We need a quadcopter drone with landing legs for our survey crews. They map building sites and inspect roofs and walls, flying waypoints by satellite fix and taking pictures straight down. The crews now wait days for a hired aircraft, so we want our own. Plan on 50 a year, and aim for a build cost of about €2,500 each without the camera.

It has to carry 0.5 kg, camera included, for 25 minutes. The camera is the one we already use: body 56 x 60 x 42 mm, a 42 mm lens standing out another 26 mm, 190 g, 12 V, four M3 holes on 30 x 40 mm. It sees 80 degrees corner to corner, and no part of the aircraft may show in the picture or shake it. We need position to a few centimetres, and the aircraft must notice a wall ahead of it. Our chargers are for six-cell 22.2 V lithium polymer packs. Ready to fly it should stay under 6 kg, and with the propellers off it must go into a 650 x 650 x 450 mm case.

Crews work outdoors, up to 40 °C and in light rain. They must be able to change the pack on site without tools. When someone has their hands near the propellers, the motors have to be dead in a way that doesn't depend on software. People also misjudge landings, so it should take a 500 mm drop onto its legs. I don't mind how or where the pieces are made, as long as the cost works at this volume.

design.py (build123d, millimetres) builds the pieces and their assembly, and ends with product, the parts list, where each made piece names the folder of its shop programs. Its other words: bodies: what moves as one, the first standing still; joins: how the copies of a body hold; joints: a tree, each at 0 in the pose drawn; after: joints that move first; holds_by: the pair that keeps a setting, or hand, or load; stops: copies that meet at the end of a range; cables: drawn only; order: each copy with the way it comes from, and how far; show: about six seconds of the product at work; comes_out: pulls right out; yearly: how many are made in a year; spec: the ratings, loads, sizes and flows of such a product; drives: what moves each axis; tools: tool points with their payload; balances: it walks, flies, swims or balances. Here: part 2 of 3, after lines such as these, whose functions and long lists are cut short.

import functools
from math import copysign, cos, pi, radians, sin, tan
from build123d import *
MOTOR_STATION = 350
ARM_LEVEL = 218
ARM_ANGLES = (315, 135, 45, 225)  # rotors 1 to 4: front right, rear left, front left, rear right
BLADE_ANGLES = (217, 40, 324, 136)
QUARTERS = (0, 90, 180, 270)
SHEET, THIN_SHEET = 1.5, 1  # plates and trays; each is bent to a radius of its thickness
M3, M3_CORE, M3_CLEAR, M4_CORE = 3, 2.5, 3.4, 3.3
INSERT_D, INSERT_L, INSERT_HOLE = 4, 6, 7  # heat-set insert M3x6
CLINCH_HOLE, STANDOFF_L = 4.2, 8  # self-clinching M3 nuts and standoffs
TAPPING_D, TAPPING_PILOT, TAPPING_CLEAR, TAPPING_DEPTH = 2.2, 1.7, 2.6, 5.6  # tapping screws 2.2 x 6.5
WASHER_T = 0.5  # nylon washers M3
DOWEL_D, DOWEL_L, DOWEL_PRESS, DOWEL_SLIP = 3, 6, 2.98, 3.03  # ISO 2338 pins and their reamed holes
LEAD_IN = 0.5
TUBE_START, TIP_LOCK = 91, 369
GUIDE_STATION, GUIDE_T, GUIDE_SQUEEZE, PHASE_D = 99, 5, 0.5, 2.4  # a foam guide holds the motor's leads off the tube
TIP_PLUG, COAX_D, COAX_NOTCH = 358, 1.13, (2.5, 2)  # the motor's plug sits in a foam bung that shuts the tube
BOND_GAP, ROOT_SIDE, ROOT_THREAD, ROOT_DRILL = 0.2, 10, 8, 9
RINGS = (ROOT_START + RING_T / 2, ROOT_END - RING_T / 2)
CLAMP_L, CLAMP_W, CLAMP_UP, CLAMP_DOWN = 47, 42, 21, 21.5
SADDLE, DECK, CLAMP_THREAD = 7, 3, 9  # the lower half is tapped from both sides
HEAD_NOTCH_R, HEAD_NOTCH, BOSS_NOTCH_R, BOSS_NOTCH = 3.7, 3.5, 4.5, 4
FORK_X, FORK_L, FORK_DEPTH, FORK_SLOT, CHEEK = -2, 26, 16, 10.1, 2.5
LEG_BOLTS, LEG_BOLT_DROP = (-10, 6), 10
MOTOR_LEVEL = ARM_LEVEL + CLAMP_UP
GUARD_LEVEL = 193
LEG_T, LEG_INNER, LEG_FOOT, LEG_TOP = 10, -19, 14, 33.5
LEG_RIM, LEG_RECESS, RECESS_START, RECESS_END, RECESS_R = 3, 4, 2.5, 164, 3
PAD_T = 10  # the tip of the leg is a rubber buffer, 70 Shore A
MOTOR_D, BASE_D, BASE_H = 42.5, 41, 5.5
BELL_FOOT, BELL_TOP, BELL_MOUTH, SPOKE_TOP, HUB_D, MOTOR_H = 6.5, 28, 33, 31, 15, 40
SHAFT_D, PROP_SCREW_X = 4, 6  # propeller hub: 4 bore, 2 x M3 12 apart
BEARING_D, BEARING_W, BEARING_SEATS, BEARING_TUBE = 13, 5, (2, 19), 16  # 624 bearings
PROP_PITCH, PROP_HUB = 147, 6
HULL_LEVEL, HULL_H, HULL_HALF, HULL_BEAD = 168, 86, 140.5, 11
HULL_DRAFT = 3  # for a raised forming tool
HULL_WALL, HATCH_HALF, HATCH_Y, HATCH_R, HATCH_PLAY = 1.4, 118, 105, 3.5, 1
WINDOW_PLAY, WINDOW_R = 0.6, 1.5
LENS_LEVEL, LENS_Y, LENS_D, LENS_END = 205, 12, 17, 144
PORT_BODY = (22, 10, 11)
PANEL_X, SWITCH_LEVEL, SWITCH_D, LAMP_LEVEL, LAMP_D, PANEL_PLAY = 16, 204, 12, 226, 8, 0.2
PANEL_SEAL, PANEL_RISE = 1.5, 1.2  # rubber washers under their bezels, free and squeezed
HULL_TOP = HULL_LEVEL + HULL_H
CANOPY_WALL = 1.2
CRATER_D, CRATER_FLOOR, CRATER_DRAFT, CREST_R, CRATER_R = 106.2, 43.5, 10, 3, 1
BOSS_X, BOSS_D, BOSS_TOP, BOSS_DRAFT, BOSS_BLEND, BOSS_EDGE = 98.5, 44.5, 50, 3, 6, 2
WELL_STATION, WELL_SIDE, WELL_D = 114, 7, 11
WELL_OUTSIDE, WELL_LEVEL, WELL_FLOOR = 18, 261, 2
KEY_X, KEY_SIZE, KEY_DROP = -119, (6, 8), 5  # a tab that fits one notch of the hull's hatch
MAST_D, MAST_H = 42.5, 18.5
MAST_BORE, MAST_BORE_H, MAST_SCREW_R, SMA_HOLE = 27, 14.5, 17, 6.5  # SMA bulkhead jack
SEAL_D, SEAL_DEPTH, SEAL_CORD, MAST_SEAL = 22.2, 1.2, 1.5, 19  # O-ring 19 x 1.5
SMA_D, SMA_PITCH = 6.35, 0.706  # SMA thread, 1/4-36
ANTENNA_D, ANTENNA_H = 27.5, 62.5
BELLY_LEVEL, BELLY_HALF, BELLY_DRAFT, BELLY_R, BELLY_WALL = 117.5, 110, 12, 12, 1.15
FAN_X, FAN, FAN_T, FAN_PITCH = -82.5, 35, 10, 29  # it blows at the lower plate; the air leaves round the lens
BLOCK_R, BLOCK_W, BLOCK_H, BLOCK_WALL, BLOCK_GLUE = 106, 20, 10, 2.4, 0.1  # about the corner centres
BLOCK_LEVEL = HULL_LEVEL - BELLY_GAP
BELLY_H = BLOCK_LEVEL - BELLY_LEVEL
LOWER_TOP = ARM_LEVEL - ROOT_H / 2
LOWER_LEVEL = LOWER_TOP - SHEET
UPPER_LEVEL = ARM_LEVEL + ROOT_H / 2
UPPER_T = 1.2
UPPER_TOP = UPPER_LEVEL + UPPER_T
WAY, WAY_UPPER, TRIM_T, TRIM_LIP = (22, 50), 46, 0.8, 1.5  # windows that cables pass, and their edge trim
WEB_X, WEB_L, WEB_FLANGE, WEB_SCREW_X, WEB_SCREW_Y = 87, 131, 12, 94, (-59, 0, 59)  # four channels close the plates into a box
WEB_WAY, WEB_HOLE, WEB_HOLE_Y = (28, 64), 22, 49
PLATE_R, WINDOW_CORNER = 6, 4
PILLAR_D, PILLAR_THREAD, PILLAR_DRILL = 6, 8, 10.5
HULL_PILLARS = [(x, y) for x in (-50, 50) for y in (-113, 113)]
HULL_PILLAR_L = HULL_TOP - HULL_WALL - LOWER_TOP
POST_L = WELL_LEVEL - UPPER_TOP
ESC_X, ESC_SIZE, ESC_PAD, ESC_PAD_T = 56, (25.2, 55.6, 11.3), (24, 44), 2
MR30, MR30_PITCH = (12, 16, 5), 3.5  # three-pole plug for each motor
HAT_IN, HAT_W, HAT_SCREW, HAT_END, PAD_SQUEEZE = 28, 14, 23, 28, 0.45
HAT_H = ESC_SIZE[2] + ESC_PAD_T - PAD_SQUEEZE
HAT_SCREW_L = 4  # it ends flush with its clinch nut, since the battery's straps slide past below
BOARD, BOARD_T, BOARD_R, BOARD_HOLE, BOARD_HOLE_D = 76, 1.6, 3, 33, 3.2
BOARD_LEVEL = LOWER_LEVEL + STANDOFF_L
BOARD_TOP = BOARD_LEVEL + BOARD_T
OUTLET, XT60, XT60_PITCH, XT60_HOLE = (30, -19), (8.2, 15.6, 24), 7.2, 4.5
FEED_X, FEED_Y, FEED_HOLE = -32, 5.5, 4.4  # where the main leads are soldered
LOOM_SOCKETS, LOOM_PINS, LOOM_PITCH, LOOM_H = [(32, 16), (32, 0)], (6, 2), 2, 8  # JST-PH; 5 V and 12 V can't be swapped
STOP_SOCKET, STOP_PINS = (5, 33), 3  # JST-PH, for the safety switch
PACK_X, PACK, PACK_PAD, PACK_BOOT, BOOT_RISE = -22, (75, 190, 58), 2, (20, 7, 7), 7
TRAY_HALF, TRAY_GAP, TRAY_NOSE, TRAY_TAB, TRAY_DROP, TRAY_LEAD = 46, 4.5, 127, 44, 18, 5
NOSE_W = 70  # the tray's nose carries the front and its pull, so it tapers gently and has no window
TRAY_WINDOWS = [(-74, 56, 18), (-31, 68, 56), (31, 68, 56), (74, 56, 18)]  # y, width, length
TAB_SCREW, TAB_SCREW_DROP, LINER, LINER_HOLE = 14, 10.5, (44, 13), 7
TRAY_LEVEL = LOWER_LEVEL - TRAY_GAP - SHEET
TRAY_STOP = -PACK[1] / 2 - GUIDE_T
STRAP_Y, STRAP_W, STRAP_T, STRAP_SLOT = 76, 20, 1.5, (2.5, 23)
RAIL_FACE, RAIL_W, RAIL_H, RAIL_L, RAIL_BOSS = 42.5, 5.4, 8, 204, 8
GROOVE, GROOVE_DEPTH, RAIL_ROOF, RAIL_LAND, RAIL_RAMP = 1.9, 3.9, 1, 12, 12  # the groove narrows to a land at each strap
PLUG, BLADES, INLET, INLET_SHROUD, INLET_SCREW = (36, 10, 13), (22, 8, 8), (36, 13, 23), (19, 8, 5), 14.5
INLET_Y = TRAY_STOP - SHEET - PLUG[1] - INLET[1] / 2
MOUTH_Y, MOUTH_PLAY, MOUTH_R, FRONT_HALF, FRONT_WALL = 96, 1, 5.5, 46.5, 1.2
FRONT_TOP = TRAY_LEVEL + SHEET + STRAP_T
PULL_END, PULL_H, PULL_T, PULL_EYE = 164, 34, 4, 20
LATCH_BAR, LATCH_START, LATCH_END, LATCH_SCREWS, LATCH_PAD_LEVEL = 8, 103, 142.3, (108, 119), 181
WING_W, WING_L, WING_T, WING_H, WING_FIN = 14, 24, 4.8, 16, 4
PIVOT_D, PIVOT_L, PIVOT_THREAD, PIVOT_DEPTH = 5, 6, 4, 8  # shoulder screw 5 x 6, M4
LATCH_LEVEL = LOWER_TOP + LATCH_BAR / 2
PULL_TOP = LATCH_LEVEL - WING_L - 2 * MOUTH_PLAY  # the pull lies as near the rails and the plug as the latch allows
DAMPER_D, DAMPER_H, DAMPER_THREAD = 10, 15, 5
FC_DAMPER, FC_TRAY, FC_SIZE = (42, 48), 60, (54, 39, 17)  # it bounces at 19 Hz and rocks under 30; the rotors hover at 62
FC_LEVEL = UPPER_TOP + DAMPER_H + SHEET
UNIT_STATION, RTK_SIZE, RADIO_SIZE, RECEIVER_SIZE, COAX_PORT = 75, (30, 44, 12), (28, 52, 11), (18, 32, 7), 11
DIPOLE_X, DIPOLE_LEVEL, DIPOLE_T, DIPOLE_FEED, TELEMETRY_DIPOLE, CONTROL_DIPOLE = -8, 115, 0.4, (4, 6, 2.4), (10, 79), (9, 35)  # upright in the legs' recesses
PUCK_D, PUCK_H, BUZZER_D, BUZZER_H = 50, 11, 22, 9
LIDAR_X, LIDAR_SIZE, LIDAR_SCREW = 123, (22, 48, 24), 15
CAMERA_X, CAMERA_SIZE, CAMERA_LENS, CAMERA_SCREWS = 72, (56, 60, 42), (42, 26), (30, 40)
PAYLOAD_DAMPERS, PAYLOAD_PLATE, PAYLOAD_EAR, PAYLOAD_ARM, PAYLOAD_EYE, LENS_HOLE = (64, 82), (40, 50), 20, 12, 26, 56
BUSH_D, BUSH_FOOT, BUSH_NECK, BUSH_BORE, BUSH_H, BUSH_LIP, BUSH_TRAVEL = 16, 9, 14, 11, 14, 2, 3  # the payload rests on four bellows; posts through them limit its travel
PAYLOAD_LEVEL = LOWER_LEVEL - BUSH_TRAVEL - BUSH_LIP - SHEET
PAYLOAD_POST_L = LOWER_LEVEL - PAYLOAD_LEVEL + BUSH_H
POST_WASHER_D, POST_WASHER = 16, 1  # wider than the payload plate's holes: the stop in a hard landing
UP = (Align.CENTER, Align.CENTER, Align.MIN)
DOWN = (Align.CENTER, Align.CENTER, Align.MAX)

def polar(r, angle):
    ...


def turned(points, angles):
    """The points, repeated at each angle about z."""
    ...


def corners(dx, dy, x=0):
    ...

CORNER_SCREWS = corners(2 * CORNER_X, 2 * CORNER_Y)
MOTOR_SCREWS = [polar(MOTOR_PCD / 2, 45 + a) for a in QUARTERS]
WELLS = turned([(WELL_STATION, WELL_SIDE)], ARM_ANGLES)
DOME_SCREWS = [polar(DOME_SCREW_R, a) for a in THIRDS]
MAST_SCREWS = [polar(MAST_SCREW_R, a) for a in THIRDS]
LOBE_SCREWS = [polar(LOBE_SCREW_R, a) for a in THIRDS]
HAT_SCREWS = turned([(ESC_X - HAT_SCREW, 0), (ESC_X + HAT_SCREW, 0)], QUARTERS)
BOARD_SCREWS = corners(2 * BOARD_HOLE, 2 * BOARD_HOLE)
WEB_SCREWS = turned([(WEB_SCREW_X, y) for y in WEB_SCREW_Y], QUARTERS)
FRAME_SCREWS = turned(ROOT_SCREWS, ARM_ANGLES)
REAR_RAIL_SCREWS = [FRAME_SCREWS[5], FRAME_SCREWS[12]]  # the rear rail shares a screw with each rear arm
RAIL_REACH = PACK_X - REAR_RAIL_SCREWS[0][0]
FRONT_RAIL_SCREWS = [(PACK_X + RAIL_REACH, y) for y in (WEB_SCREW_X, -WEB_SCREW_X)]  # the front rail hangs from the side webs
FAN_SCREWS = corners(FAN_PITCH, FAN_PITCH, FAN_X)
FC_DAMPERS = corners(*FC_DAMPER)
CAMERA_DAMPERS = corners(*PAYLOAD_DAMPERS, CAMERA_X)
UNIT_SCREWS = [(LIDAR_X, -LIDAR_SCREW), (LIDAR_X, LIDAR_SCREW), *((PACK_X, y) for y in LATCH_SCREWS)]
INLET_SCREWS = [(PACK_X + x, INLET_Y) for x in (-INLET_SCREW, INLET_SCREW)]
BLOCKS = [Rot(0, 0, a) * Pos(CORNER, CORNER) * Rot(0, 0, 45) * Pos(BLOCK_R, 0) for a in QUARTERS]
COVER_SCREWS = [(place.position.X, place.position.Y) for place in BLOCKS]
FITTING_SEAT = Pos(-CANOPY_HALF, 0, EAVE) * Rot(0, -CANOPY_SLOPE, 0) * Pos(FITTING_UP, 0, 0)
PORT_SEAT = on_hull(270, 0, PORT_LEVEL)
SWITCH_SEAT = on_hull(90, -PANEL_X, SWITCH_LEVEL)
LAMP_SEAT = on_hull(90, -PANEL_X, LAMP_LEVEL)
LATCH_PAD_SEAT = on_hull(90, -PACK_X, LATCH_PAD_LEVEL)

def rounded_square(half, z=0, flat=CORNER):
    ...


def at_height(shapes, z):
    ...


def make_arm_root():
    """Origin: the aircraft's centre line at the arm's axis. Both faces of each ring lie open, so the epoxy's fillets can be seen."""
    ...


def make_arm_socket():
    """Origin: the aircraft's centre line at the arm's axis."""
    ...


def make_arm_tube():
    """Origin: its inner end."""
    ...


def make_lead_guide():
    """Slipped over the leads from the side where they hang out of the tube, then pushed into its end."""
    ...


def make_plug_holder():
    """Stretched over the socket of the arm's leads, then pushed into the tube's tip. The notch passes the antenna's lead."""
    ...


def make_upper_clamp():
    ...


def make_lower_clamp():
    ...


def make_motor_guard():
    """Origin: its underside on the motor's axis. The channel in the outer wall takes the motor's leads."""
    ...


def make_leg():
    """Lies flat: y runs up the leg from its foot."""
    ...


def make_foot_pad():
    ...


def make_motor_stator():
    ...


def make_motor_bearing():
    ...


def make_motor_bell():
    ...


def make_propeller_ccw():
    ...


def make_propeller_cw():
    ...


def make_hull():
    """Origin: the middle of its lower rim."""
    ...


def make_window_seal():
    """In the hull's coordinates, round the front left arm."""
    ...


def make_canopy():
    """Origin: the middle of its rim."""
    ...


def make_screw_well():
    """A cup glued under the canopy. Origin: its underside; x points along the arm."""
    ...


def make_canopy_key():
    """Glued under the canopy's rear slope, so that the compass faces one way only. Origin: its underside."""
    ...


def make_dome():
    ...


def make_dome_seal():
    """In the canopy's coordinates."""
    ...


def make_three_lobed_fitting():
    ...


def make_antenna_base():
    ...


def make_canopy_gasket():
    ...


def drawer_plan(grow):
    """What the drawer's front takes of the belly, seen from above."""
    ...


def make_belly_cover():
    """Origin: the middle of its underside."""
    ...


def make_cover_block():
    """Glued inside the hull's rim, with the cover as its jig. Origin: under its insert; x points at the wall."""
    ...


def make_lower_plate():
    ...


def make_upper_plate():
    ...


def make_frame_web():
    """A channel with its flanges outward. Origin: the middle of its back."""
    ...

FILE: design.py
def pillar(length):
    """A round spacer with an M3 thread in each end; a short one is tapped through."""
    with BuildPart() as spacer:
        Cylinder(PILLAR_D / 2, length, align=UP)
        chamfer(spacer.edges().filter_by(GeomType.CIRCLE), 0.3)
        with Locations((0, 0, 0), (0, 0, length)):
            Cylinder(M3 / 2, 2 * (PILLAR_THREAD if length > 2 * PILLAR_DRILL else length), mode=Mode.SUBTRACT)
            Cylinder(M3_CORE / 2, 2 * PILLAR_DRILL, mode=Mode.SUBTRACT)
    return spacer.part


def make_hull_pillar():
    return pillar(HULL_PILLAR_L)


def make_canopy_post():
    return pillar(POST_L)


def make_payload_post():
    return pillar(PAYLOAD_POST_L)


def bent_strip(plane, points, thickness):
    """The section of sheet along a centre line, with the shop's bend radius."""
    with BuildSketch(plane) as section:
        with BuildLine():
            FilletPolyline(*points, radius=1.5 * thickness)
        trace(line_width=thickness)
    return section.sketch


def make_controller_clamp():
    wall, foot, top = (HAT_IN + THIN_SHEET) / 2, THIN_SHEET / 2, HAT_H + THIN_SHEET / 2
    with BuildPart() as clamp:
        extrude(bent_strip(Plane.XZ, [(-HAT_END, foot), (-wall, foot), (-wall, top), (wall, top), (wall, foot), (HAT_END, foot)], THIN_SHEET), amount=HAT_W / 2, both=True)
        with Locations((-HAT_SCREW, 0), (HAT_SCREW, 0)):
            Hole(M3_CLEAR / 2, 2 * SHEET)
    return clamp.part


def tray_web():
    """The flat of the tray between its two bends. Its long edges run in the rails."""
    start, end, shoulder = TRAY_STOP + SHEET, TRAY_NOSE - SHEET, PACK[1] / 2
    side = [(TRAY_TAB / 2, start), (TRAY_TAB / 2, -shoulder), (TRAY_HALF - TRAY_LEAD / 2, -shoulder), (TRAY_HALF, TRAY_LEAD - shoulder),
            (TRAY_HALF, shoulder), (NOSE_W / 2, end)]
    with BuildSketch() as web:
        Polygon(*side, *[(-x, y) for x, y in side[::-1]], align=None)
        for y, width, length in TRAY_WINDOWS:
            with Locations((0, y)):
                RectangleRounded(width, length, PLATE_R, mode=Mode.SUBTRACT)
        with Locations(corners(PACK[0] + STRAP_SLOT[0], 2 * STRAP_Y)):
            RectangleRounded(*STRAP_SLOT, 1, mode=Mode.SUBTRACT)
    return web.sketch


def make_battery_tray():
    """Origin: the web's underside, over the middle of the pack. One tab stops the pack and carries its plug, the other the front."""
    near, far = TRAY_NOSE + SHEET / 2, TRAY_STOP - SHEET / 2
    with BuildPart() as tray:
        extrude(tray_web(), amount=SHEET)
        for tab, root, width in ((near, near - 2 * SHEET, NOSE_W), (far, far + 2 * SHEET, TRAY_TAB)):
            extrude(bent_strip(Plane.YZ, [(root, SHEET / 2), (tab, SHEET / 2), (tab, -TRAY_DROP)], SHEET), amount=width / 2, both=True)
        with BuildSketch(Plane.XZ):
            with Locations((-TAB_SCREW, -TAB_SCREW_DROP), (TAB_SCREW, -TAB_SCREW_DROP)):
                Circle(M3_CLEAR / 2)
        extrude(amount=PACK[1], both=True, mode=Mode.SUBTRACT)
    return tray.part


GROOVE_FLOOR = RAIL_H - TRAY_GAP - SHEET


def groove_roof():
    """The upper side of a rail's groove, as (y, height)."""
    wide, close = RAIL_H - RAIL_ROOF, GROOVE_FLOOR + GROOVE
    land = [(-RAIL_LAND / 2 - RAIL_RAMP, wide), (-RAIL_LAND / 2, close), (RAIL_LAND / 2, close), (RAIL_LAND / 2 + RAIL_RAMP, wide)]
    return [(-RAIL_L / 2, wide), *((middle + y, z) for middle in (-STRAP_Y, STRAP_Y) for y, z in land), (RAIL_L / 2, wide)]


def rail(screw_y):
    """Origin: the lower edge of its grooved face."""
    reach = RAIL_REACH - RAIL_FACE
    with BuildPart() as bar:
        with BuildSketch() as plan:
            Rectangle(RAIL_W, RAIL_L, align=(Align.MIN, Align.CENTER))
            with Locations((0, -screw_y), (0, screw_y)):
                Rectangle(reach + RAIL_BOSS / 2, RAIL_BOSS, align=(Align.MIN, Align.CENTER))
            fillet([v for v in plan.vertices() if v.X > 1 and abs(v.Y) < RAIL_L / 2 - 1], 2)
            with Locations((reach, -screw_y), (reach, screw_y)):
                Circle(M3_CLEAR / 2, mode=Mode.SUBTRACT)
        extrude(amount=RAIL_H)
        with BuildSketch(Plane.YZ):
            Polygon((-RAIL_L / 2, GROOVE_FLOOR), (RAIL_L / 2, GROOVE_FLOOR), *groove_roof()[::-1], align=None)
        extrude(amount=GROOVE_DEPTH, mode=Mode.SUBTRACT)
    return bar.part


def make_front_rail():
    return rail(FRONT_RAIL_SCREWS[0][1])


def make_rear_rail():
    return rail(REAR_RAIL_SCREWS[0][1])


def front_form(inset):
    """The skin that the drawer's front follows: from the belly's floor out to the hull's rim, then up its wall."""
    rim, top = HULL_LEVEL - BELLY_LEVEL, FRONT_TOP - BELLY_LEVEL + inset
    with BuildPart() as form:
        loft([rounded_square(half - inset, z).face() for half, z in ((BELLY_HALF, inset), (HULL_HALF, rim), (HULL_HALF - (top - rim) * tan(radians(HULL_DRAFT)), top))], ruled=True)
    return form.part


def make_drawer_front():
    """In the belly cover's coordinates."""
    seat, screws = TRAY_NOSE + SHEET, TRAY_LEVEL - TAB_SCREW_DROP - BELLY_LEVEL
    boss, under_tab = INSERT_D + 2 * BLOCK_WALL, TRAY_LEVEL - TRAY_DROP - MOUTH_PLAY - BELLY_LEVEL
    brow = PULL_TOP - BELLY_LEVEL
    chin = brow - 2 * PULL_H / 3
    with BuildPart() as room:
        add(front_form(FRONT_WALL))
        extrude(drawer_plan(-FRONT_WALL), amount=HULL_H, mode=Mode.INTERSECT)
        with Locations([(PACK_X + x, seat) for x in (-TAB_SCREW, TAB_SCREW)]):
            top = screws + boss / 2  # bosses, the wall that lies against the tray's tab, and its foot
            for size in ((boss, 2 * boss, top), (2 * TAB_SCREW, 2 * FRONT_WALL, top), (2 * TAB_SCREW, 2 * boss, under_tab - boss)):
                Box(*size, align=(Align.CENTER, Align.MIN, Align.MIN), mode=Mode.SUBTRACT)
        with BuildSketch(Plane.YZ.offset(PACK_X)):  # a rib leads the pull's and the latch's load to that wall
            Polygon((MOUTH_Y + MOUTH_R, 0), (PULL_END, 0), (PULL_END, HULL_H), (seat, HULL_H), (seat, under_tab), (seat - boss / 2, under_tab), align=None)
        extrude(amount=PULL_T / 2, both=True, mode=Mode.SUBTRACT)
    with BuildPart() as front:
        add(front_form(0))
        extrude(drawer_plan(0), amount=HULL_H, mode=Mode.INTERSECT)
        with BuildSketch(Plane.YZ.offset(PACK_X)):  # the pull
            Polygon((BELLY_HALF - 1, 0), (PULL_END - chin, 0), (PULL_END, chin), (PULL_END, brow - PULL_H / 3), (PULL_END - PULL_H / 3, brow), (BELLY_HALF - 1, brow), align=None)
            with Locations((PULL_END - PULL_H / 2, brow - PULL_H / 2)):
                RectangleRounded(PULL_EYE, PULL_EYE, PULL_EYE / 3, rotation=45, mode=Mode.SUBTRACT)
        extrude(amount=PULL_T / 2, both=True)
        add(room.part, mode=Mode.SUBTRACT)
        with BuildSketch(Plane.YZ):  # the cheeks end behind the belly's wall
            Polygon((MOUTH_Y - 1, 2 * FRONT_WALL), (MOUTH_Y + MOUTH_R - FRONT_WALL, 2 * FRONT_WALL), (BELLY_HALF, BELLY_H), (TRAY_NOSE, FRONT_TOP - BELLY_LEVEL + 1), (MOUTH_Y - 1, HULL_H), align=None)
        extrude(amount=HULL_HALF, both=True, mode=Mode.SUBTRACT)
        with Locations([(PACK_X + x, seat, screws) for x in (-TAB_SCREW, TAB_SCREW)]):
            Cylinder(INSERT_D / 2, 2 * INSERT_HOLE, rotation=(90, 0, 0), mode=Mode.SUBTRACT)
    return front.part


def make_latch_block():
    """Origin: the middle of the end that the wing turns on."""
    with BuildPart() as block:
        Box(LATCH_BAR, LATCH_END - LATCH_START, LATCH_BAR, align=(Align.CENTER, Align.MAX, Align.CENTER))
        Cylinder(PIVOT_THREAD / 2, 2 * PIVOT_DEPTH, rotation=(90, 0, 0), mode=Mode.SUBTRACT)
        Cylinder(M4_CORE / 2, 2 * PILLAR_DRILL, rotation=(90, 0, 0), mode=Mode.SUBTRACT)
        with Locations([(0, y - LATCH_END) for y in LATCH_SCREWS]):
            Cylinder(M3 / 2, LATCH_BAR, mode=Mode.SUBTRACT)
    return block.part


def make_latch_wing():
    """Lies on its back. Shut, it hangs down over the drawer's rubber pad; a quarter turn frees the drawer."""
    with BuildPart() as wing:
        with BuildSketch():
            with Locations((0, (WING_L - WING_W / 2) / 2)):
                SlotOverall(WING_L + WING_W / 2, WING_W, rotation=90)
        extrude(amount=WING_T)
        chamfer(at_height(wing.edges(), 0), 3 * LEAD_IN)
        with BuildSketch(Plane.XY.offset(WING_T)):
            with Locations((0, WING_W / 2)):
                RectangleRounded(WING_FIN, WING_L - WING_W / 2 - 1, WINDOW_R, align=(Align.CENTER, Align.MIN))
        extrude(amount=WING_H - WING_T)
        Cylinder(PIVOT_D / 2 + BOND_GAP, WING_H, align=UP, mode=Mode.SUBTRACT)
    return wing.part


def make_battery_pad():
    with BuildPart() as pad:
        with BuildSketch():
            RectangleRounded(PACK[0] - 5, PACK[1] - 5, WINDOW_CORNER)
        extrude(amount=PACK_PAD)
    return pad.part


def make_battery_liner():
    with BuildPart() as liner:
        with BuildSketch():
            RectangleRounded(*LINER, 1)
            with Locations((-TAB_SCREW, 0), (TAB_SCREW, 0)):
                Circle(LINER_HOLE / 2, mode=Mode.SUBTRACT)
        extrude(amount=GUIDE_T)
    return liner.part


def make_avionics_tray():
    with BuildPart() as tray:
        with BuildSketch():
            RectangleRounded(FC_TRAY, FC_TRAY, PLATE_R)
            Circle(PAYLOAD_EYE / 2, mode=Mode.SUBTRACT)
            with Locations(FC_DAMPERS):
                Circle(M3_CLEAR / 2, mode=Mode.SUBTRACT)
        extrude(amount=SHEET)
    return tray.part


def make_payload_plate():
    with BuildPart() as plate:
        with BuildSketch():
            RectangleRounded(*PAYLOAD_PLATE, PLATE_R)
            for ear in corners(*PAYLOAD_DAMPERS)[:2]:
                SlotCenterPoint((0, 0), ear, PAYLOAD_ARM)
            with Locations(corners(*PAYLOAD_DAMPERS)):
                Circle(PAYLOAD_EAR / 2)
                Circle(BUSH_NECK / 2, mode=Mode.SUBTRACT)
            Circle(PAYLOAD_EYE / 2, mode=Mode.SUBTRACT)
            with Locations(corners(*CAMERA_SCREWS)):
                Circle(M3_CLEAR / 2, mode=Mode.SUBTRACT)
        extrude(amount=SHEET)
    return plate.part


def make_power_board():
    with BuildPart() as board:
        with BuildSketch():
            RectangleRounded(BOARD, BOARD, BOARD_R)
            with Locations(BOARD_SCREWS):
                Circle(BOARD_HOLE_D / 2, mode=Mode.SUBTRACT)
            with Locations(turned([(OUTLET[0], OUTLET[1] + pole * XT60_PITCH / 2) for pole in (-1, 1)], QUARTERS)):
                Circle(XT60_HOLE / 2, mode=Mode.SUBTRACT)
            with Locations((FEED_X, -FEED_Y), (FEED_X, FEED_Y)):
                Circle(FEED_HOLE / 2, mode=Mode.SUBTRACT)
        extrude(amount=BOARD_T)
    return board.part


# ======== Bought units


def case(size, radius=2, ports=()):
    """A unit's case on z = 0, with a keyed socket standing 3 out at each (angle, side)."""
    with BuildPart() as unit:
        with BuildSketch():
            RectangleRounded(size[0], size[1], radius)
        extrude(amount=size[2])
        for angle, side in ports:
            with Locations(Rot(0, 0, angle) * Pos(size[angle // 90 % 2] / 2, side, size[2] / 2)):
                Box(6, 7, 4.5)
    return unit.part


LANES = (-13.5, -4.5, 4.5, 13.5)  # the flight controller's sockets on each side


def make_flight_controller():
    return case(FC_SIZE, ports=[(angle, lane) for angle in QUARTERS for lane in LANES])


def make_rtk_receiver():
    return case(RTK_SIZE, ports=[(180, 0)])


def make_telemetry_radio():
    return case(RADIO_SIZE, ports=[(180, side) for side in (-COAX_PORT, 0, COAX_PORT)])


def make_control_receiver():
    return case(RECEIVER_SIZE, ports=[(180, side) for side in (-COAX_PORT, 0, COAX_PORT)])


def dipole(size):
    """A self-adhesive strip antenna, fed at its middle."""
    with BuildPart() as antenna:
        Box(*size, DIPOLE_T, align=UP)
        Box(*DIPOLE_FEED, align=UP)
    return antenna.part


def make_fan():
    with BuildPart() as fan:
        with BuildSketch():
            RectangleRounded(FAN, FAN, 2.5)
            Circle(FAN / 2 - 1, mode=Mode.SUBTRACT)
            Circle(FAN / 5)
            with PolarLocations(FAN / 3 - 0.3, 7):
                Rectangle(FAN / 3 - 0.5, 1)
            with Locations(corners(FAN_PITCH, FAN_PITCH)):
                Circle(M3 / 2, mode=Mode.SUBTRACT)
        extrude(amount=FAN_T)
    return fan.part


def make_speed_controller():
    return case(ESC_SIZE)


def make_motor_plug():
    return case(MR30, 1)


def edge_trim(window, sheet):
    """Channel strip laid round a window. Origin: the sheet's underside."""
    with BuildPart() as trim:
        for level, height, outside, inside, mode in ((-TRIM_T, sheet + 2 * TRIM_T, TRIM_LIP, -TRIM_T, Mode.ADD), (0, sheet, 2 * TRIM_LIP, 0, Mode.SUBTRACT)):
            with BuildSketch(Plane.XY.offset(level)):
                for grow, use in ((outside, Mode.ADD), (inside, Mode.SUBTRACT)):
                    RectangleRounded(window[0] + 2 * grow, window[1] + 2 * grow, WINDOW_CORNER + grow, mode=use)
            extrude(amount=height, mode=mode)
    return trim.part


def make_thermal_pad():
    return case((*ESC_PAD, ESC_PAD_T))


def make_outlet_plug():
    return case(XT60, 1.5)


def loom_plug(pins):
    return case((4.5, (pins - 1) * LOOM_PITCH + 3.9, LOOM_H), 0.5)


def make_battery():
    with BuildPart() as pack:
        Box(*PACK, align=UP)
        fillet(pack.edges().filter_by(Axis.Y), 3)
        with Locations((0, -PACK[1] / 2, BOOT_RISE)):  # the leads leave a boot on its end
            Box(*PACK_BOOT, align=(Align.CENTER, Align.MAX, Align.MIN))
    return pack.part

def make_battery_strap():
    """Origin: under the pack."""
    width, height = PACK[0], PACK[2] + PACK_PAD + SHEET
    with BuildPart() as strap:
        with BuildSketch(Plane.XZ):
            with Locations((0, height / 2)):
                RectangleRounded(width + 2 * STRAP_T, height + 2 * STRAP_T, STRAP_T)
                Rectangle(width, height, mode=Mode.SUBTRACT)
        extrude(amount=STRAP_W / 2, both=True)
    return strap.part


def make_battery_inlet():
    """Origin: its seat under the lower plate. The mouth faces the drawer, and the leads leave the shroud on top."""
    with BuildPart() as inlet:
        Box(*INLET, align=DOWN)
        with Locations((0, INLET[1] / 2, TRAY_LEVEL - TAB_SCREW_DROP - LOWER_LEVEL)):
            Box(BLADES[0] + 0.4, 2 * BLADES[1] + 1, BLADES[2] + 0.4, mode=Mode.SUBTRACT)
        chamfer(inlet.faces().sort_by(Axis.Y)[-1].inner_wires()[0].edges(), 2 * LEAD_IN)
        Box(*INLET_SHROUD, align=UP)
        with Locations((-INLET_SCREW, 0), (INLET_SCREW, 0)):
            Cylinder(M3 / 2, 6, align=DOWN, mode=Mode.SUBTRACT)
    return inlet.part


def make_battery_plug():
    """Origin: the middle of its seat on the tray's tab."""
    from_y = (Align.CENTER, Align.MAX, Align.CENTER)
    with BuildPart() as plug:
        Box(*PLUG, align=from_y)
        with Locations((0, -PLUG[1])):
            Box(*BLADES, align=from_y)
        chamfer(plug.faces().sort_by(Axis.Y)[0].edges(), 2 * LEAD_IN)
        with Locations((-TAB_SCREW, 0), (TAB_SCREW, 0)):
            Cylinder(M3 / 2, 12, rotation=(90, 0, 0), mode=Mode.SUBTRACT)
    return plug.part


def make_damper():
    with BuildPart() as damper:
        with BuildSketch(Plane.XZ):
            r = DAMPER_D / 2
            Polygon((0, 0), (r - 1, 0), (r - 1, 2), (r - 2, 3), (r, DAMPER_H / 2), (r - 2, DAMPER_H - 3), (r - 1, DAMPER_H - 2), (r - 1, DAMPER_H), (0, DAMPER_H), align=None)
        revolve()
        with Locations((0, 0, 0), (0, 0, DAMPER_H)):
            Cylinder(M3 / 2, 2 * DAMPER_THREAD + 1, mode=Mode.SUBTRACT)
    return damper.part


def make_payload_damper():
    """A hollow bellows. Its foot grips the post, and the payload plate is buttoned into its groove."""
    r, neck, bore, post, top = BUSH_D / 2, BUSH_NECK / 2, BUSH_BORE / 2, PILLAR_D / 2 - 0.1, BUSH_H + SHEET + BUSH_LIP
    with BuildPart() as damper:
        with BuildSketch(Plane.XZ):
            Polygon((post, 0), (BUSH_FOOT / 2, 0), (BUSH_FOOT / 2, 3), (r, BUSH_H / 2 + 1), (r, BUSH_H), (neck, BUSH_H), (neck, BUSH_H + SHEET), (r, BUSH_H + SHEET),
                    (neck, top), (bore, top), (bore, BUSH_H / 2 + 1), (post, 4), align=None)
        revolve()
    return damper.part


def make_range_finder():
    """Its two lens barrels stand out of the hull's front wall."""
    with BuildPart() as lidar:
        add(case(LIDAR_SIZE, ports=[(180, 0)]))
        for d, start, mode in ((LENS_D, 0, Mode.ADD), (LENS_D - 3, LENS_END - LIDAR_X - 1, Mode.SUBTRACT)):
            with BuildSketch(Plane.YZ.offset(start)):
                with Locations([(y, LENS_LEVEL - LOWER_TOP) for y in (-LENS_Y, LENS_Y)]):
                    Circle(d / 2)
            extrude(amount=LENS_END - LIDAR_X - start, mode=mode)
        with Locations((0, -LIDAR_SCREW), (0, LIDAR_SCREW)):
            Cylinder(M3 / 2, 6, align=UP, mode=Mode.SUBTRACT)
    return lidar.part


def make_mapping_camera():
    """Origin: its back; it looks down."""
    with BuildPart() as camera:
        Box(*CAMERA_SIZE, align=DOWN)
        fillet(camera.edges().filter_by(Axis.Z), 5)
        Cylinder(CAMERA_LENS[0] / 2, CAMERA_SIZE[2] + CAMERA_LENS[1], align=DOWN)
        with Locations((0, 0, -CAMERA_SIZE[2] - CAMERA_LENS[1])):
            Hole(CAMERA_LENS[0] / 2 - 4, 3)
        with Locations(corners(*CAMERA_SCREWS)):
            Hole(M3 / 2, 6)
    return camera.part


def make_compass_puck():
    with BuildPart() as puck:
        Cylinder(PUCK_D / 2, PUCK_H, align=UP)
        fillet(puck.edges().sort_by(Axis.Z)[-1], 3)
    return puck.part


def make_buzzer():
    with BuildPart() as buzzer:
        Cylinder(BUZZER_D / 2, BUZZER_H, align=UP)
        with Locations((0, 0, BUZZER_H)):
            Hole(1.5, 2)
    return buzzer.part


def make_helical_antenna():
    """Stands on the canopy's front boss."""
    with BuildPart() as antenna:
        Cylinder(ANTENNA_D / 2, ANTENNA_H, align=UP)
        fillet(antenna.edges().sort_by(Axis.Z)[-1], 0.5)
        Cylinder(SMA_D / 2, 8, align=UP, mode=Mode.SUBTRACT)
        Cylinder(6, 1, align=UP, mode=Mode.SUBTRACT)
    return antenna.part


def make_antenna_jack():
    """SMA bulkhead jack. Origin: on its shoulder."""
    with BuildPart() as jack:
        with BuildSketch():
            RegularPolygon(4, 6, major_radius=False)
        extrude(amount=-2.5)
        Cylinder(SMA_D / 2, 10.5, align=UP)
        Cylinder(2, 11, align=DOWN)
    return jack.part


def hex_nut(d, flats, height):
    with BuildPart() as nut:
        with BuildSketch():
            RegularPolygon(flats / 2, 6, major_radius=False)
            Circle(d / 2, mode=Mode.SUBTRACT)
        extrude(amount=height)
    return nut.part


def o_ring(bore):
    with BuildPart() as ring:
        Torus((bore + SEAL_CORD) / 2, SEAL_CORD / 2)
    return ring.part


def panel_unit(d, depth):
    """A push button or lamp with a threaded barrel. Origin: under its bezel."""
    with BuildPart() as unit:
        Cylinder(d / 2 + 1.5, 1.5, align=UP)
        Cylinder(d / 2 - 1.5, 2.5, align=UP)
        Cylinder(d / 2, depth, align=DOWN)
    return unit.part


def panel_seal(d):
    with BuildPart() as washer:
        with BuildSketch():
            Circle(d / 2 + 2)
            Circle((d + PANEL_PLAY) / 2, mode=Mode.SUBTRACT)
        extrude(amount=PANEL_SEAL)
    return washer.part


def make_service_port():
    """USB-C socket, its mouth flush outside so that a plug seats. Origin: on the face that is bonded inside the wall."""
    with BuildPart() as port:
        with Locations((0, 1)):
            Box(*PORT_BODY, align=DOWN)
        with BuildSketch():
            SlotOverall(9.4, 3.6)
        extrude(amount=HULL_WALL)
        with BuildSketch(Plane.XY.offset(HULL_WALL)):
            SlotOverall(8.4, 2.6)
        extrude(amount=-6.5, mode=Mode.SUBTRACT)
    return port.part


# ======== Fasteners; a screw's origin is under its head


def screw(d, length, head_d, head_h, key, crown=0):
    with BuildPart() as part:
        Cylinder(head_d / 2, head_h, align=UP)
        fillet(part.edges().sort_by(Axis.Z)[-1], crown or 0.3)
        Cylinder(d / 2, length, align=DOWN)
        if key:
            with BuildSketch(Plane.XY.offset(head_h)):
                RegularPolygon(key / 2, 6, major_radius=False)
            extrude(amount=-0.6 * head_h, mode=Mode.SUBTRACT)
    return part.part


def button_screw(length):
    return screw(M3, length, 5.7, 1.65, 2, 1.4)


def sleeve(outside, length, align=UP, bore=M3):
    with BuildPart() as part:
        Cylinder(outside / 2, length, align=align)
        Cylinder(bore / 2, length, align=align, mode=Mode.SUBTRACT)
    return part.part


def make_latch_pivot():
    with BuildPart() as pivot:
        add(screw(PIVOT_D, PIVOT_L, 9, 4, 2.5))
        Cylinder(PIVOT_THREAD / 2, 2 * PIVOT_L, align=DOWN)
    return pivot.part


def rod(d, length, edge, ends=2):
    with BuildPart() as part:
        Cylinder(d / 2, length, align=UP)
        chamfer(part.edges().filter_by(GeomType.CIRCLE).sort_by(Axis.Z)[-ends:], edge)
    return part.part


def make_latch_pad():
    with BuildPart() as pad:
        Cone(4.2, 5, 3, align=DOWN)
    return pad.part


def make_clinch_nut():
    with BuildPart() as nut:
        add(sleeve(6.3, 1.5))
        add(sleeve(CLINCH_HOLE, 0.9, DOWN))
    return nut.part


ARMS = [Rot(0, 0, a) for a in ARM_ANGLES]
PODS = [arm * Pos(MOTOR_STATION, 0, 0) for arm in ARMS]
ROTORS = [Pos(*polar(MOTOR_STATION, a), MOTOR_LEVEL) * Rot(0, 0, blade) for a, blade in zip(ARM_ANGLES, BLADE_ANGLES)]
SIDES = [Rot(0, 0, a - 45) for a in ARM_ANGLES]  # each speed controller lies beside its arm
FLIP = Rot(180, 0, 0)
ON_HULL, ON_CANOPY = Pos(0, 0, HULL_LEVEL), Pos(0, 0, HULL_TOP)
MAST = ON_CANOPY * Pos(BOSS_X, 0, BOSS_TOP)
LEG_BOLT_LEVEL = ARM_LEVEL - CLAMP_DOWN - LEG_BOLT_DROP
PACK_LEVEL = TRAY_LEVEL - PACK_PAD - PACK[2]
ESC_LEVEL = LOWER_TOP + ESC_PAD_T - PAD_SQUEEZE
DOWEL_LEVEL = CLAMP_UP - LEAD_IN - DOWEL_L  # from the arm's axis
WEBS = [Rot(0, 0, a) * Pos(WEB_X, 0, ARM_LEVEL) for a in QUARTERS]
TO_LEFT, TO_RIGHT = Rot(-90, 0, 0), Rot(90, 0, 0)
ON_TAB = Pos(PACK_X, 0, TRAY_LEVEL - TAB_SCREW_DROP)
ON_LATCH = Pos(PACK_X, LATCH_END, LATCH_LEVEL) * TO_LEFT
IN_LEG = Pos(DIPOLE_X, LEG_T / 2 - LEG_RECESS, DIPOLE_LEVEL) * TO_LEFT
PLATE_SCREWS = [point for point in FRAME_SCREWS if point not in REAR_RAIL_SCREWS]


def from_above(points, level):
    return [Pos(x, y, level) for x, y in points]


def from_below(points, level):
    return [Pos(x, y, level) * FLIP for x, y in points]


if __name__ == "__main__":
    socket, tube, upper, lower, guard = make_arm_socket(), make_arm_tube(), make_upper_clamp(), make_lower_clamp(), make_motor_guard()
    leg, foot, stator, bearing, bell = make_leg(), make_foot_pad(), make_motor_stator(), make_motor_bearing(), make_motor_bell()
    ccw, cw, well, post = make_propeller_ccw(), make_propeller_cw(), make_screw_well(), make_canopy_post()
    hull_pillar, block, hat, damper = make_hull_pillar(), make_cover_block(), make_controller_clamp(), make_damper()
    esc, esc_pad, outlet, strap = make_speed_controller(), make_thermal_pad(), make_outlet_plug(), make_battery_strap()
    hat_screw, m3x6, m3x8, m3x12, m3x16, m3x20 = (button_screw(length) for length in (HAT_SCREW_L, 6, 8, 12, 16, 20))
    m3x25, tapping, dowel, stud = screw(M3, 25, 5.5, 3, 2.5), screw(TAPPING_D, 6.5, 4.2, 1.8, 1.5, 0.8), rod(DOWEL_D, DOWEL_L, 0.3), rod(M3, 8, 0.36, 1)
    insert, standoff, clinch, lock_nut = sleeve(INSERT_D, INSERT_L, DOWN), sleeve(CLINCH_HOLE, STANDOFF_L), make_clinch_nut(), hex_nut(M3, 5.5, 4)
    trim, web_trim, guide, motor_plug = edge_trim(WAY, UPPER_T), edge_trim(WEB_WAY, THIN_SHEET), make_lead_guide(), make_motor_plug()
    root, web, holder, seal = make_arm_root(), make_frame_web(), make_plug_holder(), make_window_seal()
    bellows, payload_post, post_washer = make_payload_damper(), make_payload_post(), sleeve(POST_WASHER_D, POST_WASHER, bore=3.2)
    long_dipole, short_dipole = dipole(TELEMETRY_DIPOLE), dipole(CONTROL_DIPOLE)
    washer, fork = sleeve(7, WASHER_T, bore=3.2), FORK_SLOT / 2 + CHEEK
    assembly = Compound(children=[
        Pos(0, 0, LOWER_LEVEL) * make_lower_plate(),  # Lower plate-1
        Pos(0, 0, UPPER_LEVEL) * make_upper_plate(),  # Upper plate-1
        *[place * web for place in WEBS],  # Frame web
        *[Rot(0, 0, a) * Pos(WAY_UPPER, 0, UPPER_LEVEL) * trim for a in QUARTERS],  # Edge trim
        *[place * Rot(0, 90, 0) * web_trim for place in WEBS],  # Web trim
        ON_HULL * make_hull(),  # Hull-1
        *[ON_HULL * side * seal for side in SIDES],  # Window seal
        Pos(0, 0, BELLY_LEVEL) * make_belly_cover(),  # Belly cover-1
        Pos(FAN_X, 0, BELLY_LEVEL + BELLY_WALL) * make_fan(),  # Fan-1
        ON_CANOPY * make_canopy_gasket(),  # Canopy gasket-1
        ON_CANOPY * make_canopy(),  # Canopy-1
        ON_CANOPY * Pos(KEY_X, 0, -KEY_DROP) * make_canopy_key(),  # Canopy key-1
        ON_CANOPY * Pos(0, 0, CRATER_FLOOR) * make_dome(),  # Dome-1
        ON_CANOPY * make_dome_seal(),  # Dome sealant-1
        ON_CANOPY * Pos(0, 0, CRATER_FLOOR) * make_compass_puck(),  # Compass puck-1
        ON_CANOPY * FITTING_SEAT * make_three_lobed_fitting(),  # Three-lobed fitting-1
        MAST * make_antenna_base(),  # Antenna base-1
        MAST * Pos(0, 0, MAST_BORE_H) * make_antenna_jack(),  # Antenna jack-1
        MAST * Pos(0, 0, MAST_H - SEAL_DEPTH) * hex_nut(SMA_D, 8, 1.8),  # Antenna jack nut-1
        MAST * Pos(0, 0, MAST_H - SEAL_DEPTH / 2) * o_ring(MAST_SEAL),  # Antenna O-ring-1
        MAST * Pos(0, 0, MAST_H) * make_helical_antenna(),  # Helical antenna-1
        *[arm * Pos(WELL_STATION, WELL_SIDE, WELL_LEVEL) * well for arm in ARMS],  # Screw well
        *[place * post for place in from_above(WELLS, UPPER_TOP)],  # Canopy post
        *[place * hull_pillar for place in from_above(HULL_PILLARS, LOWER_TOP)],  # Hull pillar
        *[Pos(0, 0, BLOCK_LEVEL) * place * block for place in BLOCKS],  # Cover block
        *[arm * Pos(0, 0, ARM_LEVEL) * root for arm in ARMS],  # Arm root
        *[arm * Pos(0, 0, ARM_LEVEL) * socket for arm in ARMS],  # Arm socket
        *[arm * Pos(TUBE_START, 0, ARM_LEVEL) * tube for arm in ARMS],  # Arm tube
        *[arm * Pos(GUIDE_STATION, 0, ARM_LEVEL) * Rot(0, 90, 0) * guide for arm in ARMS],  # Lead guide
        *[arm * Pos(TIP_PLUG - MR30[1] / 2 + 1, 0, ARM_LEVEL) * Rot(0, 90, 0) * holder for arm in ARMS],  # Plug holder
        *[arm * Pos(TIP_PLUG, 0, ARM_LEVEL - MR30[2] / 2) * Rot(0, 0, 90) * motor_plug for arm in ARMS],  # Tip plug
        *[pod * Pos(0, 0, ARM_LEVEL) * upper for pod in PODS],  # Upper motor clamp
        *[pod * Pos(0, 0, ARM_LEVEL) * lower for pod in PODS],  # Lower motor clamp
        *[pod * Pos(0, 0, GUARD_LEVEL) * guard for pod in PODS],  # Motor guard
        *[pod * Pos(0, 0, PAD_T) * Rot(90, 0, 0) * leg for pod in PODS],  # Landing leg
        *[pod * Pos(LEG_INNER + LEG_FOOT / 2, 0, 0) * foot for pod in PODS],  # Foot pad
        *[PODS[k] * IN_LEG * long_dipole for k in (1, 2)],  # Telemetry antenna
        *[PODS[k] * IN_LEG * short_dipole for k in (0, 3)],  # Control antenna
        *[pod * Pos(0, 0, MOTOR_LEVEL) * stator for pod in PODS],  # Motor stator
        *[pod * Pos(0, 0, MOTOR_LEVEL + z) * bearing for pod in PODS for z in BEARING_SEATS],  # Motor bearing
        *[rotor * bell for rotor in ROTORS],  # Motor bell
        *[rotor * Pos(0, 0, MOTOR_H) * ccw for rotor in ROTORS[:2]],  # Propeller CCW
        *[rotor * Pos(0, 0, MOTOR_H) * cw for rotor in ROTORS[2:]],  # Propeller CW
        *[side * Pos(ESC_X, 0, LOWER_TOP) * esc_pad for side in SIDES],  # Thermal pad
        *[side * Pos(ESC_X, 0, ESC_LEVEL) * esc for side in SIDES],  # Speed controller
        *[side * Pos(ESC_X, (ESC_SIZE[1] + MR30[1]) / 2, ESC_LEVEL + (ESC_SIZE[2] - MR30[2]) / 2) * motor_plug for side in SIDES],  # Motor plug
        *[side * Pos(ESC_X, 0, LOWER_TOP) * hat for side in SIDES],  # Controller clamp
        Pos(0, 0, BOARD_LEVEL) * make_power_board(),  # Power board-1
        *[side * Pos(*OUTLET, BOARD_TOP) * outlet for side in SIDES],  # Outlet plug
        Pos(*LOOM_SOCKETS[0], BOARD_TOP) * loom_plug(LOOM_PINS[0]),  # Loom plug-1
        Pos(*LOOM_SOCKETS[1], BOARD_TOP) * loom_plug(LOOM_PINS[1]),  # Camera plug-1
        Pos(*STOP_SOCKET, BOARD_TOP) * Rot(0, 0, 90) * loom_plug(STOP_PINS),  # Switch plug-1
        Pos(PACK_X, INLET_Y, LOWER_LEVEL) * make_battery_inlet(),  # Battery inlet-1
        ON_TAB * Pos(0, TRAY_STOP - SHEET) * make_battery_plug(),  # Battery plug-1
        Pos(PACK_X + RAIL_FACE, 0, LOWER_LEVEL - RAIL_H) * make_front_rail(),  # Front rail-1
        Pos(PACK_X - RAIL_FACE, 0, LOWER_LEVEL - RAIL_H) * Rot(0, 0, 180) * make_rear_rail(),  # Rear rail-1
        Pos(0, 0, BELLY_LEVEL) * make_drawer_front(),  # Drawer front-1
        ON_HULL * LATCH_PAD_SEAT * FLIP * make_latch_pad(),  # Latch pad-1
        Pos(PACK_X, LATCH_END, LATCH_LEVEL) * make_latch_block(),  # Latch block-1
        ON_LATCH * make_latch_wing(),  # Latch wing-1
        ON_LATCH * Pos(0, 0, (WING_T + PIVOT_L) / 2) * o_ring(PIVOT_D),  # Latch friction ring-1
        ON_LATCH * Pos(0, 0, PIVOT_L) * make_latch_pivot(),  # Latch pivot screw, nylon patch-1
        Pos(PACK_X, 0, TRAY_LEVEL) * make_battery_tray(),  # Battery tray-1
        Pos(PACK_X, 0, TRAY_LEVEL - PACK_PAD) * make_battery_pad(),  # Battery pad-1
        ON_TAB * Pos(0, TRAY_STOP) * TO_LEFT * make_battery_liner(),  # Battery liner-1
        Pos(PACK_X, 0, PACK_LEVEL) * make_battery(),  # Battery-1
        *[Pos(PACK_X, y, PACK_LEVEL) * strap for y in (-STRAP_Y, STRAP_Y)],  # Battery strap
        *[place * damper for place in from_above(FC_DAMPERS, UPPER_TOP)],  # Damper
        *[place * payload_post for place in from_below(CAMERA_DAMPERS, LOWER_LEVEL)],  # Payload post
        *[place * bellows for place in from_above(CAMERA_DAMPERS, PAYLOAD_LEVEL - BUSH_H)],  # Payload damper
        *[place * post_washer for place in from_below(CAMERA_DAMPERS, PAYLOAD_LEVEL - BUSH_H)],  # Post washer
        Pos(0, 0, FC_LEVEL - SHEET) * make_avionics_tray(),  # Avionics tray-1
        Pos(0, 0, FC_LEVEL) * make_flight_controller(),  # Flight controller-1
        Pos(UNIT_STATION, 0, UPPER_TOP) * make_rtk_receiver(),  # RTK receiver-1
        Rot(0, 0, 90) * Pos(UNIT_STATION, 0, UPPER_TOP) * make_telemetry_radio(),  # Telemetry radio-1
        Rot(0, 0, 270) * Pos(UNIT_STATION, 0, UPPER_TOP) * make_control_receiver(),  # Control receiver-1
        Pos(-UNIT_STATION, 0, UPPER_TOP) * make_buzzer(),  # Buzzer-1
        Pos(CAMERA_X, 0, PAYLOAD_LEVEL) * make_payload_plate(),  # Payload plate-1
        Pos(CAMERA_X, 0, PAYLOAD_LEVEL) * make_mapping_camera(),  # Mapping camera-1
        Pos(LIDAR_X, 0, LOWER_TOP) * make_range_finder(),  # Range finder-1
        ON_HULL * SWITCH_SEAT * Pos(0, 0, PANEL_RISE) * panel_unit(SWITCH_D, 20),  # Safety switch-1
        ON_HULL * SWITCH_SEAT * Pos(0, 0, PANEL_RISE) * FLIP * panel_seal(SWITCH_D),  # Switch washer-1
        ON_HULL * SWITCH_SEAT * Pos(0, 0, -HULL_WALL) * FLIP * hex_nut(SWITCH_D, 14, 2.5),  # Switch nut-1
        ON_HULL * LAMP_SEAT * Pos(0, 0, PANEL_RISE) * panel_unit(LAMP_D, 20),  # Status lamp-1
        ON_HULL * LAMP_SEAT * Pos(0, 0, PANEL_RISE) * FLIP * panel_seal(LAMP_D),  # Lamp washer-1
        ON_HULL * LAMP_SEAT * Pos(0, 0, -HULL_WALL) * FLIP * hex_nut(LAMP_D, 10, 2.5),  # Lamp nut-1
        ON_HULL * PORT_SEAT * Pos(0, 0, -HULL_WALL) * make_service_port(),  # Service port-1
        *[arm * Pos(RINGS[0], 0, ARM_LEVEL) * way * Pos(0, 0, DOWEL_LEVEL) * dowel for arm in ARMS for way in (Pos(), FLIP)],  # Root dowel
        *[arm * Pos(TIP_LOCK, 0, ARM_LEVEL + DOWEL_LEVEL) * dowel for arm in ARMS],  # Clamp dowel
        *[ON_TAB * Pos(x, TRAY_NOSE + SHEET) * TO_RIGHT * insert for x in (-TAB_SCREW, TAB_SCREW)],  # Front insert
        *[place * insert for place in from_below(COVER_SCREWS, BLOCK_LEVEL)],  # Block insert
        *[place * clinch for place in from_below(HAT_SCREWS, LOWER_LEVEL)],  # Clinch nut
        *[place * clinch for place in from_above(WEB_SCREWS, LOWER_TOP + THIN_SHEET) + from_below(WEB_SCREWS, UPPER_LEVEL - THIN_SHEET) + from_above(FRONT_RAIL_SCREWS, LOWER_TOP + THIN_SHEET)],  # Web nut
        *[place * stud for place in from_above(WELLS, UPPER_LEVEL)],  # Post stud, thread lock
        *[place * standoff for place in from_above(BOARD_SCREWS, LOWER_LEVEL)],  # Standoff
        *[place * m3x8 for place in from_above(FRAME_SCREWS, UPPER_TOP) + from_below(PLATE_SCREWS, LOWER_LEVEL)],  # Socket screw, nylon patch
        *[place * m3x6 for place in from_below(WEB_SCREWS, LOWER_LEVEL) + from_above(WEB_SCREWS, UPPER_TOP)],  # Web screw, thread lock
        *[place * m3x16 for place in from_below(FRONT_RAIL_SCREWS + REAR_RAIL_SCREWS, LOWER_LEVEL - RAIL_H)],  # Rail screw, thread lock
        *[arm * Pos(TIP_LOCK, 0, ARM_LEVEL - CLAMP_DOWN) * FLIP * m3x8 for arm in ARMS],  # Tip locking screw, nylon patch
        *[pod * place * m3x25 for pod in PODS for place in from_above(CORNER_SCREWS, MOTOR_LEVEL - HEAD_NOTCH)],  # Clamp screw, nylon patch
        *[pod * place * m3x12 for pod in PODS for place in from_below(CORNER_SCREWS, GUARD_LEVEL)],  # Guard screw, nylon patch
        *[pod * place * m3x8 for pod in PODS for place in from_below(MOTOR_SCREWS, MOTOR_LEVEL - DECK)],  # Motor screw, thread lock
        *[rotor * Pos(x, 0, MOTOR_H + PROP_HUB) * m3x12 for rotor in ROTORS for x in (-PROP_SCREW_X, PROP_SCREW_X)],  # Hub screw, thread lock
        *[pod * Pos(x, fork, LEG_BOLT_LEVEL) * Rot(-90, 0, 0) * m3x20 for pod in PODS for x in LEG_BOLTS],  # Leg bolt
        *[pod * Pos(x, -fork, LEG_BOLT_LEVEL) * Rot(90, 0, 0) * lock_nut for pod in PODS for x in LEG_BOLTS],  # Leg nut
        *[place * m3x8 for place in from_below(HULL_PILLARS, LOWER_LEVEL) + from_above(CAMERA_DAMPERS, LOWER_TOP) + from_below(CAMERA_DAMPERS, PAYLOAD_LEVEL - BUSH_H - POST_WASHER)],  # Pillar screw, thread lock
        *[place * washer for place in from_above(HULL_PILLARS, HULL_TOP) + from_below(COVER_SCREWS, BLOCK_LEVEL - BELLY_WALL)],  # Shell washer
        *[place * m3x8 for place in from_above(HULL_PILLARS, HULL_TOP + WASHER_T)],  # Hull screw, nylon patch
        *[place * washer for place in from_above(WELLS, WELL_LEVEL + WELL_FLOOR)],  # Well washer
        *[place * m3x8 for place in from_above(WELLS, WELL_LEVEL + WELL_FLOOR + WASHER_T)],  # Canopy screw, nylon patch
        *[MAST * place * m3x8 for place in from_below(MAST_SCREWS, -CANOPY_WALL)],  # Antenna base screw
        *[place * m3x8 for place in from_below(COVER_SCREWS, BLOCK_LEVEL - BELLY_WALL - WASHER_T) + from_below(FAN_SCREWS, BELLY_LEVEL)],  # Cover screw, nylon patch
        *[ON_CANOPY * place * tapping for place in from_below(DOME_SCREWS, CRATER_FLOOR - CANOPY_WALL) + [FITTING_SEAT * p for p in from_below(LOBE_SCREWS, -CANOPY_WALL)]],  # Tapping screw
        *[place * hat_screw for place in from_above(HAT_SCREWS, LOWER_TOP + THIN_SHEET)],  # Controller screw, thread lock
        *[place * m3x6 for place in from_above(BOARD_SCREWS, BOARD_TOP)],  # Board screw, thread lock
        *[ON_TAB * Pos(x, y) * way * m3x6 for y, way in ((TRAY_STOP, TO_LEFT), (TRAY_NOSE, TO_RIGHT)) for x in (-TAB_SCREW, TAB_SCREW)],  # Tray screw, nylon patch
        *[place * m3x6 for place in from_below(UNIT_SCREWS, LOWER_LEVEL) + from_above(corners(*CAMERA_SCREWS, CAMERA_X), PAYLOAD_LEVEL + SHEET) + from_above(INLET_SCREWS, LOWER_TOP)],  # Unit screw, thread lock
        *[place * m3x6 for place in from_below(FC_DAMPERS, UPPER_LEVEL) + from_above(FC_DAMPERS, FC_LEVEL)],  # Damper screw, thread lock
    ])


def copies(name, count, group=0):
    """The names of the copies in one group of count."""
    return [f"{name}-{group * count + k + 1}" for k in range(count)]


def thread(d, pitch, start, end, male=False):
    return {"male": male, "d": d, "pitch": pitch, "from": list(start), "to": list(end)}


def tapped(points, start, end):
    return [thread(M3, 0.5, (x, y, start), (x, y, end)) for x, y in points]


def made(folder, material, finish):
    return {"folder": folder, "material": material, "finish": finish}


def bought(name, grams, finish="black plastic", **more):
    return {"bought": name, "grams": grams, "finish": finish, **more}


def put(names, way=None, travel=20):
    step = {"put": [names] if isinstance(names, str) else names}
    return step | {"from": [round(c, 4) for c in way], "travel": travel} if way else step


ABOVE, BELOW, LEFT, RIGHT = (0, 0, 1), (0, 0, -1), (0, 1, 0), (0, -1, 0)
ALLOY, SHEET_ALLOY = "aluminium 6061-T6", "aluminium 5052-H32"
WHITE, BLACK, DARK = "#f2f2f2 plastic", "#141414 plastic", "#333333 plastic"
ORANGE, ANODISED = "#e2521c anodised aluminium", "#262626 anodised aluminium"
MOTOR = "brushless outrunner motor 42.5 x 40, 330 rpm/V, 22.2 V, 17 A, 377 W, sensorless"
JACK = "SMA bulkhead jack with nut and coaxial lead"
SWITCH = "latching safety push switch 12 mm, 36 V 2 A, gold contacts, with nut and sealing washer"
LAMP = "status LED 8 mm, 5 V 20 mA, with nut and sealing washer"

PIECES = {
    "Lower plate": made("lower_plate", ALLOY, ANODISED),
    "Upper plate": made("upper_plate", ALLOY, ANODISED),
    "Frame web": made("frame_web", SHEET_ALLOY, "aluminium"),
    "Hull": made("hull", "ASA", BLACK),
    "Belly cover": made("belly_cover", "ASA", BLACK),
    "Canopy": made("canopy", "ASA", WHITE),
    "Dome": made("dome", "PA6", DARK),
    "Three-lobed fitting": made("three_lobed_fitting", "ASA", DARK),
    "Antenna base": made("antenna_base", "PA6", "#222222 plastic"),
    "Screw well": made("screw_well", "ASA", WHITE),
    "Canopy key": made("canopy_key", "ASA", WHITE),
    "Canopy post": made("canopy_post", ALLOY, "aluminium"),

    "Hull pillar": made("hull_pillar", ALLOY, "aluminium"),
    "Payload post": made("payload_post", ALLOY, "aluminium"),
    "Cover block": made("cover_block", "ASA", BLACK),
    "Arm root": made("arm_root", ALLOY, ANODISED),
    "Arm socket": made("arm_socket", "ASA", "#2a2a2a plastic"),
    "Arm tube": made("arm_tube", ALLOY, ANODISED),
    "Lead guide": made("lead_guide", "foam", "black foam"),
    "Plug holder": made("plug_holder", "foam", "black foam"),
    "Upper motor clamp": made("upper_clamp", ALLOY, ORANGE),
    "Lower motor clamp": made("lower_clamp", ALLOY, ORANGE),
    "Motor guard": made("motor_guard", "ASA", WHITE),
    "Landing leg": made("landing_leg", "PA6-GF30", BLACK),
    "Foot pad": made("foot_pad", "rubber EPDM", "black rubber"),
    "Controller clamp": made("controller_clamp", SHEET_ALLOY, "aluminium"),
    "Power board": made("power_board", "FR4", "green plastic"),
    "Battery tray": made("battery_tray", SHEET_ALLOY, ANODISED),
    "Front rail": made("front_rail", ALLOY, ANODISED),
    "Rear rail": made("rear_rail", ALLOY, ANODISED),
    "Drawer front": made("drawer_front", "ASA", BLACK),
    "Latch block": made("latch_block", ALLOY, ANODISED),
    "Latch wing": made("latch_wing", "ASA", DARK),
    "Battery pad": made("battery_pad", "foam", "black foam"),
    "Battery liner": made("battery_liner", "foam", "black foam"),
    "Avionics tray": made("avionics_tray", ALLOY, ANODISED),
    "Payload plate": made("payload_plate", ALLOY, ANODISED),
    "Motor stator": bought(MOTOR, 99, "#1c1c1c paint", material=ALLOY, threads=tapped(MOTOR_SCREWS, 0, BASE_H)),
    "Motor bearing": bought(MOTOR, 3, "steel", material="bearing steel 100Cr6"),
    "Motor bell": bought(MOTOR, 66, "#1c1c1c paint", material=ALLOY, threads=tapped([(-PROP_SCREW_X, 0), (PROP_SCREW_X, 0)], MOTOR_H, MOTOR_H - 7)),
    "Propeller CCW": bought("carbon propeller 17 x 5.8 inch, anticlockwise", 30, "#303030 plastic", material="carbon fibre"),
    "Propeller CW": bought("carbon propeller 17 x 5.8 inch, clockwise", 30, "#303030 plastic", material="carbon fibre"),
    "Speed controller": bought("brushless speed controller (ESC) 40 A, 6S, 22.2 V", 26),
    "Thermal pad": bought("silicone thermal pad 44 x 24 x 2, 3 W/mK", 6, "grey rubber", material="silicone"),
    "Outlet plug": bought("XT60 plug in its board socket, 30 A", 7, "yellow plastic"),
    "Loom plug": bought("JST-PH 6-pin plug in its board socket", 0.8, "white plastic"),
    "Camera plug": bought("JST-PH 2-pin plug in its board socket", 0.3, "white plastic"),
    "Switch plug": bought("JST-PH 3-pin plug in its board socket", 0.4, "white plastic"),
    "Motor plug": bought("MR30 three-pole plug in its socket, 30 A", 3, "yellow plastic"),
    "Tip plug": bought("MR30 three-pole plug in its socket, 30 A", 3, "yellow plastic"),
    "Battery inlet": bought("blind-mate battery socket, two floating blade contacts, 90 A", 12, threads=tapped([(-INLET_SCREW, 0), (INLET_SCREW, 0)], 0, -6)),
    "Battery plug": bought("blind-mate battery plug, two shrouded poles, 90 A", 8, threads=[thread(M3, 0.5, (x, 0, 0), (x, -6, 0)) for x in (-TAB_SCREW, TAB_SCREW)]),
    "Battery": bought("lithium polymer battery 6S 22.2 V 12 Ah 266 Wh, with protection board and thermistor", 1460, "#30343a plastic"),
    "Edge trim": bought("rubber edge channel for 1 to 1.5 sheet, 140 long", 0.7, "black rubber", material="rubber EPDM"),
    "Web trim": bought("rubber edge channel for 1 to 1.5 sheet, 180 long", 0.9, "black rubber", material="rubber EPDM"),
    "Window seal": bought("self-adhesive EPDM foam tape 5 x 3", 0.3, "black foam", material="foam"),
    "Fan": bought("fan 35 x 35 x 10, 5 V 0.6 W, 3 l/s, with M3 inserts", 9, threads=tapped(corners(FAN_PITCH, FAN_PITCH), 0, FAN_T)),
    "Battery strap": bought("hook and loop strap 20 mm", 6, "red fabric", material="fabric", flexible=True),
    "Damper": bought("silicone bellows vibration damper 10 x 15, 0.2 N/mm, M3 female both ends", 2.5, "black rubber", threads=tapped([(0, 0)], 0, DAMPER_THREAD + 0.5) + tapped([(0, 0)], DAMPER_H, DAMPER_H - DAMPER_THREAD - 0.5)),
    "Payload damper": bought("hollow silicone bellows vibration damper 16 x 17.5, 0.8 N/mm, for a 14 hole", 2.5, "black rubber", material="silicone"),
    "Flight controller": bought("flight controller with IMU and barometer, 5 V 2 W", 39),
    "RTK receiver": bought("RTK GNSS receiver, 5 V 0.7 W", 25),
    "Telemetry radio": bought("telemetry radio 868/915 MHz with two antenna sockets, 5 V 1 W", 24),
    "Control receiver": bought("remote control receiver 2.4 GHz with two antenna sockets, 5 V 0.3 W", 6),
    "Telemetry antenna": bought("self-adhesive dipole antenna 868/915 MHz, 79 x 10, with coaxial lead", 2.5),
    "Control antenna": bought("self-adhesive dipole antenna 2.4 GHz, 35 x 9, with coaxial lead", 2),
    "Buzzer": bought("piezo buzzer 5 V", 4),
    "Compass puck": bought("compass and GNSS patch antenna module 50 mm, 5 V 0.3 W", 30),
    "Helical antenna": bought("helical GNSS antenna 27.5 x 62, SMA", 22, "#222222 plastic", threads=[thread(SMA_D, SMA_PITCH, (0, 0, 1), (0, 0, 8))]),
    "Antenna jack": bought(JACK, 4, "brass", threads=[thread(SMA_D, SMA_PITCH, (0, 0, 0), (0, 0, 10.5), True)]),
    "Antenna jack nut": bought(JACK, 0.4, "brass", threads=[thread(SMA_D, SMA_PITCH, (0, 0, 0), (0, 0, 1.8))]),
    "Canopy gasket": bought("EPDM foam sealing cord 4 mm", 3, "black foam", material="foam"),
